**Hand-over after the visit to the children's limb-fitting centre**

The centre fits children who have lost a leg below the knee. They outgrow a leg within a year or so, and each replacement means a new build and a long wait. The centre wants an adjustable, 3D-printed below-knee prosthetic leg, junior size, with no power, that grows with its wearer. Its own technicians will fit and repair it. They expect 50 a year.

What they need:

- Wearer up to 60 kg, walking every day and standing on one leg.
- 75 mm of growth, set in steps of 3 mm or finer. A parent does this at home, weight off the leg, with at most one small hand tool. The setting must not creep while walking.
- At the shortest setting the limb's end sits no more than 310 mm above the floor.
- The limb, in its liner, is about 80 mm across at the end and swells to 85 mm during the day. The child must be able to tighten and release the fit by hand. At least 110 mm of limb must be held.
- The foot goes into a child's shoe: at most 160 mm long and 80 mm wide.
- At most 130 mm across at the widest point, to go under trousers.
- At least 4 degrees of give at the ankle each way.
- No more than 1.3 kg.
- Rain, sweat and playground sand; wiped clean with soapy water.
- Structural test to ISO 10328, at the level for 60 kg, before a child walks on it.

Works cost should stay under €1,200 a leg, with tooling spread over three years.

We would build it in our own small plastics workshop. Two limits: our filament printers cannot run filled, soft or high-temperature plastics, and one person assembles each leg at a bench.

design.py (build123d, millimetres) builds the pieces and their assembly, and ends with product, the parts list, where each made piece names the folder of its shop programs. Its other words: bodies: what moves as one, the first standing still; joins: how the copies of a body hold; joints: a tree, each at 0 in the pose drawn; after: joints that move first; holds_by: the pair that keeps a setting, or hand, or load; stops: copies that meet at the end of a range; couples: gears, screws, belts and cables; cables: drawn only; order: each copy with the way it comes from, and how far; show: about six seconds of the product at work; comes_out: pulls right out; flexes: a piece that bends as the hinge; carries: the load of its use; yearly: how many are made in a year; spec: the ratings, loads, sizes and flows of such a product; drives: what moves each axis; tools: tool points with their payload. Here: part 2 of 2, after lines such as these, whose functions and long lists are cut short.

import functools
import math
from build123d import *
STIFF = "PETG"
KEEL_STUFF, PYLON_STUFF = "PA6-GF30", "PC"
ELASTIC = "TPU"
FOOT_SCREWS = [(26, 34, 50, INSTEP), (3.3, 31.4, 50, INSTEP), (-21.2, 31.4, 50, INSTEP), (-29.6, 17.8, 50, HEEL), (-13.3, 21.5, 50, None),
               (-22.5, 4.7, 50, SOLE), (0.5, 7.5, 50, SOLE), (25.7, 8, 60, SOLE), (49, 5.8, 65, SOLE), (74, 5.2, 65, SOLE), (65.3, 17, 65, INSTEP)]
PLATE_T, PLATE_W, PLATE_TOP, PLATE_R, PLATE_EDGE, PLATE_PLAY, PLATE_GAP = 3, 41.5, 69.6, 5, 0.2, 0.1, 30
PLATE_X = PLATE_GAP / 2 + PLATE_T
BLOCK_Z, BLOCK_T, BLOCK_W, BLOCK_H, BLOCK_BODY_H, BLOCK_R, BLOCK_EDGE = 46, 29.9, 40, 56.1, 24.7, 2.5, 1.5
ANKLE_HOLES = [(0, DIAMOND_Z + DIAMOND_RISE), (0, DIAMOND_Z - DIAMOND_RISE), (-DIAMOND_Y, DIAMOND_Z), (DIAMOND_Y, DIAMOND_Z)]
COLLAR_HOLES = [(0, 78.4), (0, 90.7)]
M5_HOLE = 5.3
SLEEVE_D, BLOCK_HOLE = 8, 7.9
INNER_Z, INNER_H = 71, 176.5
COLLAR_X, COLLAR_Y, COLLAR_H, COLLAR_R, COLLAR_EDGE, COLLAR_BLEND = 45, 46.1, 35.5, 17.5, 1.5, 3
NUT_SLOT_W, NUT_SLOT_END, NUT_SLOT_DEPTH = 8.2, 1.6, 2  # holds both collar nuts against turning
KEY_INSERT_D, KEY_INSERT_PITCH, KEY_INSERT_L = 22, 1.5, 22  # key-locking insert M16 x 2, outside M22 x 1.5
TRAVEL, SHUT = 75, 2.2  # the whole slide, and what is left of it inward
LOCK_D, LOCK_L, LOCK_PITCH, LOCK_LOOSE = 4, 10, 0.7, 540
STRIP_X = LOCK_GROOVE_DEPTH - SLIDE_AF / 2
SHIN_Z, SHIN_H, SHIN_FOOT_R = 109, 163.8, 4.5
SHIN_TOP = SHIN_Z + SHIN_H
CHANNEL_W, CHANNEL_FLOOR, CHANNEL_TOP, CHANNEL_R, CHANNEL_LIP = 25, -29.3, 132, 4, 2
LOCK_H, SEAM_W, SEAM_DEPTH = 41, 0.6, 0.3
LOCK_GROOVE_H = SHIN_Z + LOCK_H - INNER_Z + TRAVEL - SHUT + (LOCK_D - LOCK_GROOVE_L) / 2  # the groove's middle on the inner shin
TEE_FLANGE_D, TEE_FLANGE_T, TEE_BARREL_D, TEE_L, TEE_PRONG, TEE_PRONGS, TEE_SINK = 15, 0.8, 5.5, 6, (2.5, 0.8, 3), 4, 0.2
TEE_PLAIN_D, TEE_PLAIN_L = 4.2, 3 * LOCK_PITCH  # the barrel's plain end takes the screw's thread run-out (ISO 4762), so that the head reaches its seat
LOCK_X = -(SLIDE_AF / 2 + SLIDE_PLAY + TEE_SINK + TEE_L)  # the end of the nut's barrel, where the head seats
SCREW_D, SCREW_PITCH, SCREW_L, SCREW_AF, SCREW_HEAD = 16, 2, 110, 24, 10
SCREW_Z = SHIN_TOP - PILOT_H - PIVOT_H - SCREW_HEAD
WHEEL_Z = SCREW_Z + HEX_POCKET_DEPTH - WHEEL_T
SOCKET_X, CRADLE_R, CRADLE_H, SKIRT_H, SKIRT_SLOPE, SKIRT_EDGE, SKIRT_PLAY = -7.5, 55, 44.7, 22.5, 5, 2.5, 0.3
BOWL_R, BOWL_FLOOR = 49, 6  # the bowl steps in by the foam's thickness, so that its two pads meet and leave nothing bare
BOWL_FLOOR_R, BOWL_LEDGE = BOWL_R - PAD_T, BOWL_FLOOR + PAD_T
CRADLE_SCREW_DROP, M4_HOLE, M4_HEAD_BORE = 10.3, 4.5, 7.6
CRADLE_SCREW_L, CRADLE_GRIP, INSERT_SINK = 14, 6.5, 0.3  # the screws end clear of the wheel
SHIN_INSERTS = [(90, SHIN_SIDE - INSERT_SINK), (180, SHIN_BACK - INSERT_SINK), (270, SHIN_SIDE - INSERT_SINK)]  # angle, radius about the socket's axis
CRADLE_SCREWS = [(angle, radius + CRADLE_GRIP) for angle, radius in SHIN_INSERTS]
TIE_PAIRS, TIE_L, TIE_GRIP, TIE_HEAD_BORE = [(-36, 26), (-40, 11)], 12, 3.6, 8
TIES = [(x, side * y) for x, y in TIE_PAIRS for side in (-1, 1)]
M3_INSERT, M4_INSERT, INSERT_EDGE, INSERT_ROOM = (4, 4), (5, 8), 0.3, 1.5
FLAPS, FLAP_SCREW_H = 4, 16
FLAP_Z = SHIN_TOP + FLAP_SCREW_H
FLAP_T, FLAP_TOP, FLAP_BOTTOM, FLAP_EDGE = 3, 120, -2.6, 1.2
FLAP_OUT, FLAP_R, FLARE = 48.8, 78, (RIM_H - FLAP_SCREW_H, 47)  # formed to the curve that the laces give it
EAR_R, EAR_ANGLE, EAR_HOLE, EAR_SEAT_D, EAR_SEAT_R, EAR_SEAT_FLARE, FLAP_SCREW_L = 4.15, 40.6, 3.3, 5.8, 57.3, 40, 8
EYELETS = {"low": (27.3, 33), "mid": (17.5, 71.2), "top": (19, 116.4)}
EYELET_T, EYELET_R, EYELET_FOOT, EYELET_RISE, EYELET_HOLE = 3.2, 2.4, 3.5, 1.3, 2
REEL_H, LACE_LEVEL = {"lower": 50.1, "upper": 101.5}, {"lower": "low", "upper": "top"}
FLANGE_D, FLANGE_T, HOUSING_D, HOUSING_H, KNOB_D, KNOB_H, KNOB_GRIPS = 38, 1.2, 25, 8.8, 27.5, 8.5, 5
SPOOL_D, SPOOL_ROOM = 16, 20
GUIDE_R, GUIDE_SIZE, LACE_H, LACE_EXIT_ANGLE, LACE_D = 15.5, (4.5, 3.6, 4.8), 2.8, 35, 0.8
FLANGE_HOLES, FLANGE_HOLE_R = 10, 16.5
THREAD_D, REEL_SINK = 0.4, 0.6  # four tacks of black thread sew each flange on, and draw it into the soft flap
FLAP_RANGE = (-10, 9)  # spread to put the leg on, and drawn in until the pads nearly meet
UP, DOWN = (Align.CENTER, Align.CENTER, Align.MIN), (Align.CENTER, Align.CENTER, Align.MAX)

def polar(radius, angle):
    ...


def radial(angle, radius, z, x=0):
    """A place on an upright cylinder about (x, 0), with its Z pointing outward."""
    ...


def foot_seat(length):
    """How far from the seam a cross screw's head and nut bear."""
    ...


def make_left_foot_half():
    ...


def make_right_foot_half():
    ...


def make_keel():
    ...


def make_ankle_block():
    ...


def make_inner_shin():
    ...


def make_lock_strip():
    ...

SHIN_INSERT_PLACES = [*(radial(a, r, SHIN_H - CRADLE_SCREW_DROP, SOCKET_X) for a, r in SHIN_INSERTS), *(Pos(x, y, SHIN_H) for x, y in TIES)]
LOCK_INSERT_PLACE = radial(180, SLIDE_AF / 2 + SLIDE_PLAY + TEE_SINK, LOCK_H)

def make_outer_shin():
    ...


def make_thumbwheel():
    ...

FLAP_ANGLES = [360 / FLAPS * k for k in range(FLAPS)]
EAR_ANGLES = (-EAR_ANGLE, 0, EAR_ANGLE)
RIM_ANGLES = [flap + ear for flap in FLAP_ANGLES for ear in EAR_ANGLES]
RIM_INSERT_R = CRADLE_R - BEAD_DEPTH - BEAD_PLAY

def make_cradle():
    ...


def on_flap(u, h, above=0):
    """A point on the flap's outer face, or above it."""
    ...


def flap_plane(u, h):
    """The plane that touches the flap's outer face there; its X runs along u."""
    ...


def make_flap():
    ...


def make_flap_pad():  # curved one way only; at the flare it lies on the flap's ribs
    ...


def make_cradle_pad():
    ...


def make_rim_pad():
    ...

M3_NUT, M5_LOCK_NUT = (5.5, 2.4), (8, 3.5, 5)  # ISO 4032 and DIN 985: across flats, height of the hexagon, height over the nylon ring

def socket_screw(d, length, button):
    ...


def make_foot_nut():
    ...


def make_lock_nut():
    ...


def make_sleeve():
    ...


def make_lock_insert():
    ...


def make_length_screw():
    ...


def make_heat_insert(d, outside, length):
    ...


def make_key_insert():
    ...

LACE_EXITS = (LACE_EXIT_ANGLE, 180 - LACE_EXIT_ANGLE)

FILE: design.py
def make_reel_base():
    """Flange and housing of a lace reel, with two lace exits and two guide lugs."""
    with BuildPart() as base:
        with BuildSketch(Plane.XZ):
            Polygon((0, 0), (FLANGE_D / 2, 0), (FLANGE_D / 2, FLANGE_T - 0.4), (FLANGE_D / 2 - 0.6, FLANGE_T), (HOUSING_D / 2 + 1, FLANGE_T),
                    (HOUSING_D / 2, HOUSING_H - 3.5), (HOUSING_D / 2 - 1, HOUSING_H - 3), (HOUSING_D / 2 - 1, HOUSING_H), (0, HOUSING_H), align=None)
        revolve(axis=Axis.Z)
        with BuildPart() as lugs:
            with PolarLocations(GUIDE_R - 1, 2, start_angle=90):
                Box(GUIDE_SIZE[0] + 2, *GUIDE_SIZE[1:], align=UP)
            fillet(lugs.edges().group_by(Axis.Z)[-1], 0.8)
        with Locations((0, 0, FLANGE_T)):
            Cylinder(SPOOL_ROOM / 2, HOUSING_H, align=UP, mode=Mode.SUBTRACT)
        with PolarLocations(FLANGE_HOLE_R, FLANGE_HOLES):
            Hole(0.5, FLANGE_T)
        with Locations([Pos(0, s * GUIDE_R, LACE_H) * Rot(0, 90, 0) for s in (1, -1)]):
            Hole(EYELET_HOLE / 2, GUIDE_SIZE[1])
        with Locations([radial(a, HOUSING_D / 2, LACE_H) for a in LACE_EXITS]):
            Hole(EYELET_HOLE / 2, 4)
    return base.part


def make_reel_knob():
    """Knob and spool of a lace reel."""
    top = HOUSING_H + KNOB_H
    with BuildPart() as knob:
        with BuildSketch(Plane.XZ):
            r, spool = KNOB_D / 2, SPOOL_ROOM / 2 - 0.05
            Polygon((0, FLANGE_T + 0.05), (SPOOL_D / 2, FLANGE_T + 0.05), (SPOOL_D / 2, HOUSING_H - 3), (spool, HOUSING_H - 3), (spool, HOUSING_H + 0.05),
                    (r - 0.7, HOUSING_H + 0.05), (r, HOUSING_H + 0.8), (r, top - 5.6), (r - 0.3, top - 5.3), (r, top - 5), (r - 0.2, top - 2), (r - 1.6, top - 0.3),
                    (r - 2.8, top - 0.3), (r - 2.8, top - 0.8), (r - 3.2, top - 0.8), (r - 3.4, top), (0, top), align=None)
        revolve(axis=Axis.Z)
        with BuildSketch(Plane.XY.offset(top - 4.6)):
            with PolarLocations(KNOB_D / 2 + 7.2, KNOB_GRIPS):
                Circle(8)
        extrude(amount=5, mode=Mode.SUBTRACT)
        with BuildSketch(Plane.XY.offset(top - 4.6)):
            for rib in range(-2, 3):
                with PolarLocations(KNOB_D / 2 - 0.85 + 0.08 * rib * rib, KNOB_GRIPS, start_angle=4.5 * rib):
                    Circle(0.4)
        extrude(amount=2.8)
        with Locations([radial(a, SPOOL_D / 4, LACE_H) for a in LACE_EXITS]):
            Hole(EYELET_HOLE / 2, SPOOL_D / 4 + 1)
    return knob.part


# ---------------------------------------------------------------- places
FLAP_NAMES = ["front flap", "left flap", "rear flap", "right flap"]
FLAP_PLACES = [Pos(SOCKET_X, 0, FLAP_Z) * Rot(0, 0, a) for a in FLAP_ANGLES]


def reel_place(which):
    """A reel lies on the front flap with its flange's upper and lower edge; its lace exits point away from the other reel."""
    low, high = (on_flap(0, REEL_H[which] + s * FLANGE_D / 2) for s in (-1, 1))
    across = Vector(0, 1 if which == "upper" else -1, 0)
    return FLAP_PLACES[0] * Plane((low + high) / 2, x_dir=across, z_dir=Vector(0, 1, 0).cross(high - low)).offset(-REEL_SINK).location


def spot(place, point):
    return (place * Pos(point)).position


def lace(which, level):
    """One lace: from its reel straight round the socket, twice round in a zigzag to the middle eyelets, and back to the reel."""
    reel, toward = reel_place(which), 1 if which == "upper" else -1
    rounds = [[level] * 8, [level, level, "mid", "mid", level, level, "mid", "mid"], ["mid", "mid", level, level, "mid", "mid", level, level]]
    stations = []

    def through(body, place, point, way):
        stations.append([body, list(spot(place, point)), list((spot(place, way) - place.position).normalized())])

    def strand(turn, at):
        return toward * 0.45 * (1 if turn == 0 or at == "mid" else -1)

    def at_exit(angle, way):
        for body, radius in ((f"{which} dial", 0.5), (FLAP_NAMES[0], SPOOL_ROOM / 2), (FLAP_NAMES[0], HOUSING_D / 2 + 2))[::way]:
            through(body, reel, (*polar(radius, angle), LACE_H), (*polar(way, angle), 0))

    at_exit(LACE_EXITS[::toward][0], 1)
    for turn, levels in enumerate(rounds):
        for k, at in enumerate(levels):
            flap, side = (k + 1) // 2 % FLAPS, -1 if k % 2 else 1
            u, h = side * EYELETS[at][0], EYELETS[at][1] + strand(turn, at)
            bow = Vector(0, 0, side * strand(turn, at) * (0.06 if at == "low" else 0.25))
            through(FLAP_NAMES[flap], FLAP_PLACES[flap], on_flap(u, h, EYELET_RISE), flap_plane(u, h).x_dir + bow)
            if side < 0 and flap:
                u2, h2 = EYELETS[levels[k + 1]]
                h2 += strand(turn, levels[k + 1])
                path = lambda t: on_flap(u + (u2 - u) * (0.06 + 0.88 * t), h + (h2 - h) * t, 0.7 + 0.45 * turn)
                for t in (0.1, 0.5, 0.9):
                    through(FLAP_NAMES[flap], FLAP_PLACES[flap], path(t), path(t + 0.02) - path(t - 0.02))
        if turn < 2:
            through(FLAP_NAMES[0], reel, (0, GUIDE_R * (1 - 2 * turn), LACE_H), (toward, 0, 0))
    at_exit(LACE_EXITS[::toward][1], -1)
    return {"d": LACE_D, "finish": "black plastic", "through": stations}


def tacks(which):
    """Four tacks of a reel, each through two holes of its flange and through the flap."""
    reel, loops = reel_place(which), []
    out = spot(reel, (0, 0, 1)) - reel.position
    for hole in (1, 3, 6, 8):
        stations = []
        for k, way in ((hole, 1), (hole + 1, -1), (hole, 1)):
            x, y = polar(FLANGE_HOLE_R, k * 360 / FLANGE_HOLES)
            stations += [[FLAP_NAMES[0], list(spot(reel, (x, y, z))), list(out * way)] for z in (-FLAP_T, FLANGE_T - 1)[::way]]
        loops.append({"d": THREAD_D, "finish": "black plastic", "through": stations[:-1]})
    return loops


def across_foot(length):
    return [Pos(x, foot_seat(length), z) * Rot(-90, 0, 0) for x, z, long, _ in FOOT_SCREWS if long == length]


FORWARD, BACKWARD = Rot(0, 90, 0), Rot(0, -90, 90)

if __name__ == "__main__":
    flap, flap_pad, reel_base, reel_knob = make_flap(), make_flap_pad(), make_reel_base(), make_reel_knob()
    heel_screw, toe_screw, foot_nut = socket_screw(3, 50, False), socket_screw(3, 65, False), make_foot_nut()
    ankle_screw, collar_screw, ankle_nut, sleeve = socket_screw(5, 45, True), socket_screw(5, 50, True), make_lock_nut(), make_sleeve()
    flap_screw, cradle_screw, tie_screw = socket_screw(3, FLAP_SCREW_L, True), socket_screw(4, CRADLE_SCREW_L, False), socket_screw(4, TIE_L, True)
    rim_insert, shin_insert = make_heat_insert(3, *M3_INSERT), make_heat_insert(4, *M4_INSERT)
    assembly = Compound(children=[
        Location() * make_keel(),  # Keel-1
        Location() * make_left_foot_half(),  # Left foot half-1
        Location() * make_right_foot_half(),  # Right foot half-1
        *[place * heel_screw for place in across_foot(50)],  # Heel screw
        across_foot(60)[0] * socket_screw(3, 60, False),  # Arch screw-1
        *[place * toe_screw for place in across_foot(65)],  # Toe screw
        *[Pos(x, -foot_seat(length), z) * Rot(90, 0, 0) * foot_nut for x, z, length, _ in FOOT_SCREWS],  # Foot nut
        Pos(0, 0, BLOCK_Z) * make_ankle_block(),  # Ankle block-1
        *[Pos(0, y, z) * FORWARD * sleeve for y, z in ANKLE_HOLES + COLLAR_HOLES],  # Sleeve
        *[Pos(PLATE_X, y, z) * FORWARD * ankle_screw for y, z in ANKLE_HOLES],  # Ankle screw
        *[Pos(-PLATE_X, y, z) * BACKWARD * ankle_nut for y, z in ANKLE_HOLES],  # Ankle nut
        Pos(0, 0, INNER_Z) * make_inner_shin(),  # Inner shin-1
        *[Pos(COLLAR_X / 2, y, z) * FORWARD * collar_screw for y, z in COLLAR_HOLES],  # Collar screw
        *[Pos(NUT_SLOT_DEPTH - COLLAR_X / 2, y, z) * BACKWARD * Rot(0, 0, 30) * ankle_nut for y, z in COLLAR_HOLES],  # Collar nut
        Pos(0, 0, INNER_Z + INNER_H) * make_key_insert(),  # Key insert-1
        Pos(STRIP_X, 0, INNER_Z + LOCK_GROOVE_H) * BACKWARD * make_lock_strip(),  # Lock strip-1
        Pos(0, 0, SHIN_Z) * make_outer_shin(),  # Outer shin-1
        *[Pos(0, 0, SHIN_Z) * place * shin_insert for place in SHIN_INSERT_PLACES],  # Shin insert
        Pos(0, 0, SHIN_Z) * LOCK_INSERT_PLACE * make_lock_insert(),  # Lock insert-1
        Pos(LOCK_X, 0, SHIN_Z + LOCK_H) * BACKWARD * socket_screw(LOCK_D, LOCK_L, False),  # Lock screw-1
        Pos(0, 0, WHEEL_Z) * make_thumbwheel(),  # Thumbwheel-1
        Pos(0, 0, SCREW_Z) * make_length_screw(),  # Length screw-1
        Pos(SOCKET_X, 0, SHIN_TOP) * make_cradle(),  # Cradle-1
        *[radial(a, r, SHIN_TOP - CRADLE_SCREW_DROP, SOCKET_X) * cradle_screw for a, r in CRADLE_SCREWS],  # Cradle screw
        *[Pos(x, y, SHIN_TOP + TIE_GRIP) * tie_screw for x, y in TIES],  # Tie screw
        *[radial(a, RIM_INSERT_R, FLAP_Z, SOCKET_X) * rim_insert for a in RIM_ANGLES],  # Rim insert
        Pos(SOCKET_X, 0, SHIN_TOP + BOWL_FLOOR) * make_cradle_pad(),  # Cradle pad-1
        Pos(SOCKET_X, 0, SHIN_TOP + BOWL_LEDGE) * make_rim_pad(),  # Rim pad-1
        *[place * flap for place in FLAP_PLACES],  # Flap
        *[place * flap_pad for place in FLAP_PLACES],  # Flap pad
        *[radial(a, EAR_SEAT_R, FLAP_Z, SOCKET_X) * flap_screw for a in RIM_ANGLES],  # Flap screw
        *[reel_place(which) * reel_base for which in REEL_H],  # Reel base
        *[reel_place(which) * reel_knob for which in REEL_H],  # Reel knob
    ])


def copies(name, numbers):
    return [f"{name}-{n}" for n in (range(1, numbers + 1) if isinstance(numbers, int) else numbers)]


def outward(angle):
    return [*polar(1, angle), 0]


def made(folder, material, finish):
    return {"folder": folder, "material": material, "finish": finish}


def reel_axis(which):
    return list(spot(reel_place(which), (0, 0, 1)) - reel_place(which).position)


def put(names, way, travel):
    return {"put": names, "from": way, "travel": travel}


WEARER_KG = 60
STEP_NEWTONS, BALL_X = 1.2 * 10 * WEARER_KG, 67  # the peak of a step, which at toe-off stands on the ball of the foot
REEL = "lace reel 38 mm with ratchet and pull release"
M5_NUT = {"bought": "nylon-insert lock nut DIN 985 M5", "material": "stainless steel 303", "finish": "stainless steel", "grams": 1.2,
          "threads": [{"male": False, "d": 5, "pitch": 0.8, "from": [0, 0, 0], "to": [0, 0, M5_LOCK_NUT[2]]}]}
PATCH = "with nylon locking patch"  # DIN 267-28
SHELL_INSERTS = copies("Shin insert", len(SHIN_INSERT_PLACES))
PLUS_Z, PLUS_X, MINUS_X, PLUS_Y, MINUS_Y = [0, 0, 1], [1, 0, 0], [-1, 0, 0], [0, 1, 0], [0, -1, 0]
ANKLE_Z = (PLATE_TOP + INNER_Z) / 2
ANKLE_SWING = math.degrees(math.atan(2 * (INNER_Z - PLATE_TOP) / PLATE_GAP))
LEAD = SCREW_PITCH / 360
# A turn of a dial winds in both ends of its lace; the lace crosses each gap twice at its own level and once at the middle
LACE_PER_DEGREE = {which: FLAPS * math.sqrt(2) * math.radians(2 * EYELETS[level][1] + EYELETS["mid"][1] - 3 * FLARE[0]) for which, level in LACE_LEVEL.items()}
DIAL_RATIO = {which: 2 * math.pi * SPOOL_D / 360 / lace_taken for which, lace_taken in LACE_PER_DEGREE.items()}
SHOW_SQUEEZE, SHOW_GROWTH, SHOW_STEP = 6, 50, 4

product = {
    "name": "Adjustable below-knee prosthetic leg",
    "yearly": 50,
    "pieces": {
        "Keel": made("keel", KEEL_STUFF, "black plastic"),
        "Left foot half": made("left_foot_half", ELASTIC, "white plastic"),
        "Right foot half": made("right_foot_half", ELASTIC, "white plastic"),
        "Ankle block": made("ankle_block", ELASTIC, "white plastic"),
        "Inner shin": made("inner_shin", PYLON_STUFF, "black plastic") | {
            "threads": [{"male": False, "d": KEY_INSERT_D, "pitch": KEY_INSERT_PITCH, "from": [0, 0, INNER_H], "to": [0, 0, INNER_H - KEY_INSERT_L]}]},
        "Lock strip": made("lock_strip", ELASTIC, "white plastic"),
        "Outer shin": made("outer_shin", STIFF, "#262523 plastic"),
        "Thumbwheel": made("thumbwheel", "ASA", "white plastic"),
        "Cradle": made("cradle", STIFF, "#202024 plastic"),
        "Flap": made("flap", ELASTIC, "white plastic"),
        "Flap pad": made("flap_pad", "foam", "black rubber"),
        "Cradle pad": made("cradle_pad", "foam", "black rubber"),
        "Rim pad": made("rim_pad", "foam", "black rubber"),
        # No cloth reaches the screws and nuts inside the foot and ankle, so they are stainless
        "Heel screw": {"bought": f"ISO4762 M3x50 {PATCH}", "finish": "stainless steel"},
        "Arch screw": {"bought": f"ISO4762 M3x60 {PATCH}", "finish": "stainless steel"},
        "Toe screw": {"bought": f"ISO4762 M3x65 {PATCH}", "finish": "stainless steel"},
        "Foot nut": {"bought": "ISO4032 M3", "finish": "stainless steel"},
        "Sleeve": {"bought": f"spacer sleeve {SLEEVE_D} x {M5_HOLE} x {PLATE_GAP}", "material": "aluminium 6061-T6", "finish": "aluminium", "grams": 2.3},
        "Ankle screw": {"bought": "ISO7380 M5x45", "finish": "stainless steel"},  # in silicone grease in its aluminium sleeve, like the collar screw; mineral grease can crack the inner shin
        "Ankle nut": M5_NUT,
        "Collar screw": {"bought": "ISO7380 M5x50", "finish": "stainless steel"},
        "Collar nut": M5_NUT,
        "Length screw": {"bought": "ISO4017 M16x110", "finish": "blackened steel"},  # class 10.9, with silicone grease on thread and head
        "Key insert": {"bought": f"key-locking insert M16 x 2, {KEY_INSERT_L} long", "material": "stainless steel 303", "finish": "stainless steel", "grams": 28,
                       "threads": [{"male": False, "d": SCREW_D, "pitch": SCREW_PITCH, "from": [0, 0, 0], "to": [0, 0, -KEY_INSERT_L]},
                                   {"male": True, "d": KEY_INSERT_D, "pitch": KEY_INSERT_PITCH, "from": [0, 0, 0], "to": [0, 0, -KEY_INSERT_L]}]},
        "Shin insert": {"bought": f"INSERT M4x{M4_INSERT[1]}", "finish": "brass"},
        "Rim insert": {"bought": f"INSERT M3x{M3_INSERT[1]}", "finish": "brass"},
        "Lock insert": {"bought": f"half-thread pronged tee nut M{LOCK_D} x {TEE_L}", "material": "steel DC01", "finish": "blackened steel", "grams": 1.5,
                        "threads": [{"male": False, "d": LOCK_D, "pitch": LOCK_PITCH, "from": [0, 0, 0], "to": [0, 0, TEE_L - TEE_PLAIN_L]}]},
        "Lock screw": {"bought": f"ISO4762 M{LOCK_D}x{LOCK_L} {PATCH}", "finish": "blackened steel"},
        "Cradle screw": {"bought": f"ISO4762 M4x{CRADLE_SCREW_L} {PATCH}", "finish": "stainless steel"},
        "Tie screw": {"bought": f"ISO7380 M4x{TIE_L} {PATCH}", "finish": "stainless steel"},
        "Flap screw": {"bought": f"ISO7380 M3x{FLAP_SCREW_L} {PATCH}", "finish": "stainless steel"},
        "Reel base": {"bought": REEL, "material": "PA6", "finish": "black plastic", "grams": 4},
        "Reel knob": {"bought": REEL, "material": "PA6", "finish": "black plastic", "grams": 7},
    },
    "bodies": {
        "foot": ["Keel-1"],
        "pylon": ["Inner shin-1", "Key insert-1", "Lock strip-1", *copies("Collar screw", 2), *copies("Collar nut", 2), *copies("Sleeve", (5, 6))],
        "calf": ["Outer shin-1", "Lock insert-1", "Cradle-1", "Cradle pad-1", "Rim pad-1", *SHELL_INSERTS, *copies("Cradle screw", 3),
                 *copies("Tie screw", len(TIES)), *copies("Rim insert", 12), *copies("Flap screw", 12)],
        "thumbwheel": ["Thumbwheel-1", "Length screw-1"],
        "lock screw": ["Lock screw-1"],
        **{name: [f"Flap-{n}", f"Flap pad-{n}", *(copies("Reel base", 2) if n == 1 else [])] for n, name in enumerate(FLAP_NAMES, 1)},
        **{f"{which} dial": [f"Reel knob-{n}"] for n, which in enumerate(REEL_H, 1)},
    },
    "joins": [
        *[[sleeve, "Ankle block-1", "press"] for sleeve in copies("Sleeve", 6)],
        ["Lock strip-1", "Inner shin-1", "glue"],  # polyurethane adhesive; the groove's walls take its loads
        # These inserts are pressed in hot, and hold by the plastic that flows round their knurls and prongs
        *[[insert, "Outer shin-1", "press"] for insert in [*SHELL_INSERTS, "Lock insert-1"]],
        *[[insert, "Cradle-1", "press"] for insert in copies("Rim insert", 12)],
        # The foam is self-adhesive
        *[[f"Flap pad-{n}", f"Flap-{n}", "glue"] for n in range(1, FLAPS + 1)],
        ["Cradle pad-1", "Cradle-1", "glue"],
        ["Rim pad-1", "Cradle-1", "glue"],
        *[[base, "Flap-1", "sew"] for base in copies("Reel base", 2)],
    ],
    "joints": [
        # The ankle has no pin: under a step the block stretches some 3 degrees past the stops, and it also gives sideways and in twist
        {"name": "ankle", "type": "hinge", "on": "foot", "moves": "pylon", "at": [0, 0, ANKLE_Z], "axis": PLUS_Y,
         "range": [-ANKLE_SWING, ANKLE_SWING], "flexes": "Ankle block-1"},
        {"name": "length", "type": "slide", "on": "pylon", "moves": "calf", "at": [0, 0, SHIN_Z], "axis": PLUS_Z, "range": [-SHUT, TRAVEL - SHUT],
         "after": {"lock": LOCK_LOOSE}, "holds_by": ["Lock screw-1", "Lock strip-1"]},
        {"name": "lock", "type": "screw", "on": "calf", "moves": "lock screw", "at": [LOCK_X, 0, SHIN_Z + LOCK_H], "axis": MINUS_X, "pitch": LOCK_PITCH,
         "range": [0, 360 * (LOCK_X + LOCK_L - CHANNEL_FLOOR) / LOCK_PITCH], "comes_out": True},
        {"name": "thumbwheel", "type": "hinge", "on": "calf", "moves": "thumbwheel", "at": [0, 0, WHEEL_Z], "axis": PLUS_Z,
         "range": [-SHUT / LEAD, (TRAVEL - SHUT) / LEAD], "after": {"lock": LOCK_LOOSE}},
        # A flap bends along its whole height, not about one line
        *[{"name": name, "type": "hinge", "on": "calf", "moves": name, "at": list(spot(place, (CRADLE_R, 0, FLARE[0]))), "axis": outward(angle - 90),
           "range": list(FLAP_RANGE), "flexes": f"Flap-{n}"} for n, (name, place, angle) in enumerate(zip(FLAP_NAMES, FLAP_PLACES, FLAP_ANGLES), 1)],
        # A dial only winds in; its knob is pulled to let the lace run out
        *[{"name": f"{which} dial", "type": "hinge", "on": "front flap", "moves": f"{which} dial", "at": list(reel_place(which).position),
           "axis": [-v for v in reel_axis(which)], "range": [angle / DIAL_RATIO[which] for angle in FLAP_RANGE],
           "holds_by": [f"Reel knob-{n}", f"Reel base-{n}"]} for n, which in enumerate(REEL_H, 1)],
    ],
    "stops": [
        {"joint": "length", "at": -SHUT, "between": ["Outer shin-1", "Inner shin-1"]},
        {"joint": "length", "at": TRAVEL - SHUT, "between": ["Lock screw-1", "Inner shin-1"]},
        {"joint": "lock", "at": 0, "between": ["Lock screw-1", "Lock insert-1"]},
        *[{"joint": "ankle", "at": s * ANKLE_SWING, "between": ["Inner shin-1", "Keel-1"]} for s in (-1, 1)],
    ],
    "couples": [
        {"follows": "length", "drive": "thumbwheel", "ratio": LEAD, "between": ["Key insert-1", "Length screw-1"]},
        # Each lace draws all four flaps, and the tighter one decides; the turns on the spools are not drawn
        *[{"follows": name, "drive": f"{which} dial", "ratio": DIAL_RATIO[which], "cable": True} for name in FLAP_NAMES for which in REEL_H],
    ],
    # The leg is passive: it has no supply, motor or sensor. Its only cables are the two laces, and the thread that sews their reels on.
    "cables": [*(lace(which, level) for which, level in LACE_LEVEL.items()), *(tack for which in REEL_H for tack in tacks(which))],
    "order": [
        {"put": ["Keel-1"]},
        put(["Left foot half-1"], PLUS_Y, 45),
        put(["Right foot half-1"], MINUS_Y, 45),
        put(copies("Foot nut", len(FOOT_SCREWS)), MINUS_Y, 20),
        put([*copies("Heel screw", 7), "Arch screw-1", *copies("Toe screw", 3)], PLUS_Y, 80),
        {"group": "ankle", "steps": [{"put": ["Ankle block-1"]}, put(copies("Sleeve", 6), PLUS_X, 35)]},
        put(["@ankle"], PLUS_Z, 40),
        *[step for n in range(1, 5) for step in (put([f"Ankle screw-{n}"], PLUS_X, 50), put([f"Ankle nut-{n}"], MINUS_X, 25))],
        {"group": "pylon", "steps": [{"put": ["Inner shin-1"]}, put(["Key insert-1"], PLUS_Z, 30), put(["Lock strip-1"], MINUS_X, 15)]},
        put(["@pylon"], PLUS_Z, 45),
        put(copies("Collar screw", 2), PLUS_X, 60),
        put(copies("Collar nut", 2), MINUS_X, 20),
        {"group": "shell", "steps": [{"put": ["Outer shin-1"]}, *[put([f"Shin insert-{n}"], outward(a), 25) for n, (a, _) in enumerate(SHIN_INSERTS, 1)],
                                     put(SHELL_INSERTS[len(SHIN_INSERTS):], PLUS_Z, 15), {"put": ["Lock insert-1"], "path": [[TEE_L + 4, 0, 0], [0, 0, -LOCK_H - TEE_FLANGE_D]]}]},
        put(["@shell"], PLUS_Z, 155),
        put(["Lock screw-1"], MINUS_X, 35),
        put(["Thumbwheel-1"], PLUS_Z, 25),
        put(["Length screw-1"], PLUS_Z, 170),
        {"group": "cradle", "steps": [{"put": ["Cradle-1"]}, *[put([f"Rim insert-{n}"], outward(a), 15) for n, a in enumerate(RIM_ANGLES, 1)]]},
        put(["@cradle"], PLUS_Z, 25),
        put(copies("Tie screw", len(TIES)), PLUS_Z, 35),
        *[put([f"Cradle screw-{n}"], outward(a), 30) for n, (a, _) in enumerate(CRADLE_SCREWS, 1)],
        put(["Cradle pad-1"], PLUS_Z, 30),
        put(["Rim pad-1"], PLUS_Z, 20),
        *[step for k, angle in enumerate(FLAP_ANGLES) for step in (
            {"group": FLAP_NAMES[k], "steps": [{"put": [f"Flap-{k + 1}"]}, put([f"Flap pad-{k + 1}"], outward(angle + 180), 30)]},
            put([f"@{FLAP_NAMES[k]}"], outward(angle), 40),
            *[put([f"Flap screw-{3 * k + n}"], outward(angle + ear), 15) for n, ear in enumerate(EAR_ANGLES, 1)])],
        *[put([f"Reel base-{n}", f"Reel knob-{n}"], reel_axis(which), 25) for n, which in enumerate(REEL_H, 1)],
    ],
    "show": [
        {"move": {"lock": LOCK_LOOSE}, "seconds": 0.3},
        {"move": {"thumbwheel": SHOW_GROWTH / LEAD}, "seconds": 2},
        {"move": {"lock": 0, **{f"{which} dial": SHOW_SQUEEZE / ratio for which, ratio in DIAL_RATIO.items()}}, "seconds": 1.2},
        {"move": {"ankle": -SHOW_STEP}, "seconds": 0.4},
        {"move": {"ankle": SHOW_STEP}, "seconds": 0.7},
        {"move": {"ankle": 0, "lock": LOCK_LOOSE}, "seconds": 0.4},
        {"move": {"thumbwheel": 0, "upper dial": 0, "lower dial": 0}, "seconds": 1.3},
        {"move": {"lock": 0}, "seconds": 0.3},
    ],
    "drives": [],  # no axis is powered
    "tools": [{"on": "Cradle-1", "at": [SOCKET_X, 0, SHIN_TOP + BOWL_FLOOR], "payload_kg": WEARER_KG}],  # the payload is the wearer, who keeps the leg upright
    "carries": [{"on": ["Cradle-1"], "newtons": 10 * WEARER_KG}],
    "spec": {"grams": 1400,
             "loads": [{"on": "Cradle-1", "newtons": STEP_NEWTONS, "way": [0, 0, -1], "at": [SOCKET_X, 0, SHIN_TOP + BOWL_FLOOR]},
                       {"joint": "ankle", "newton_metres": STEP_NEWTONS * BALL_X / 1000}],
             "work": [{"drive": "thumbwheel", "by": "finger", "out": "length", "travel": TRAVEL, "newtons": 10}]},  # set with the weight off the leg
}
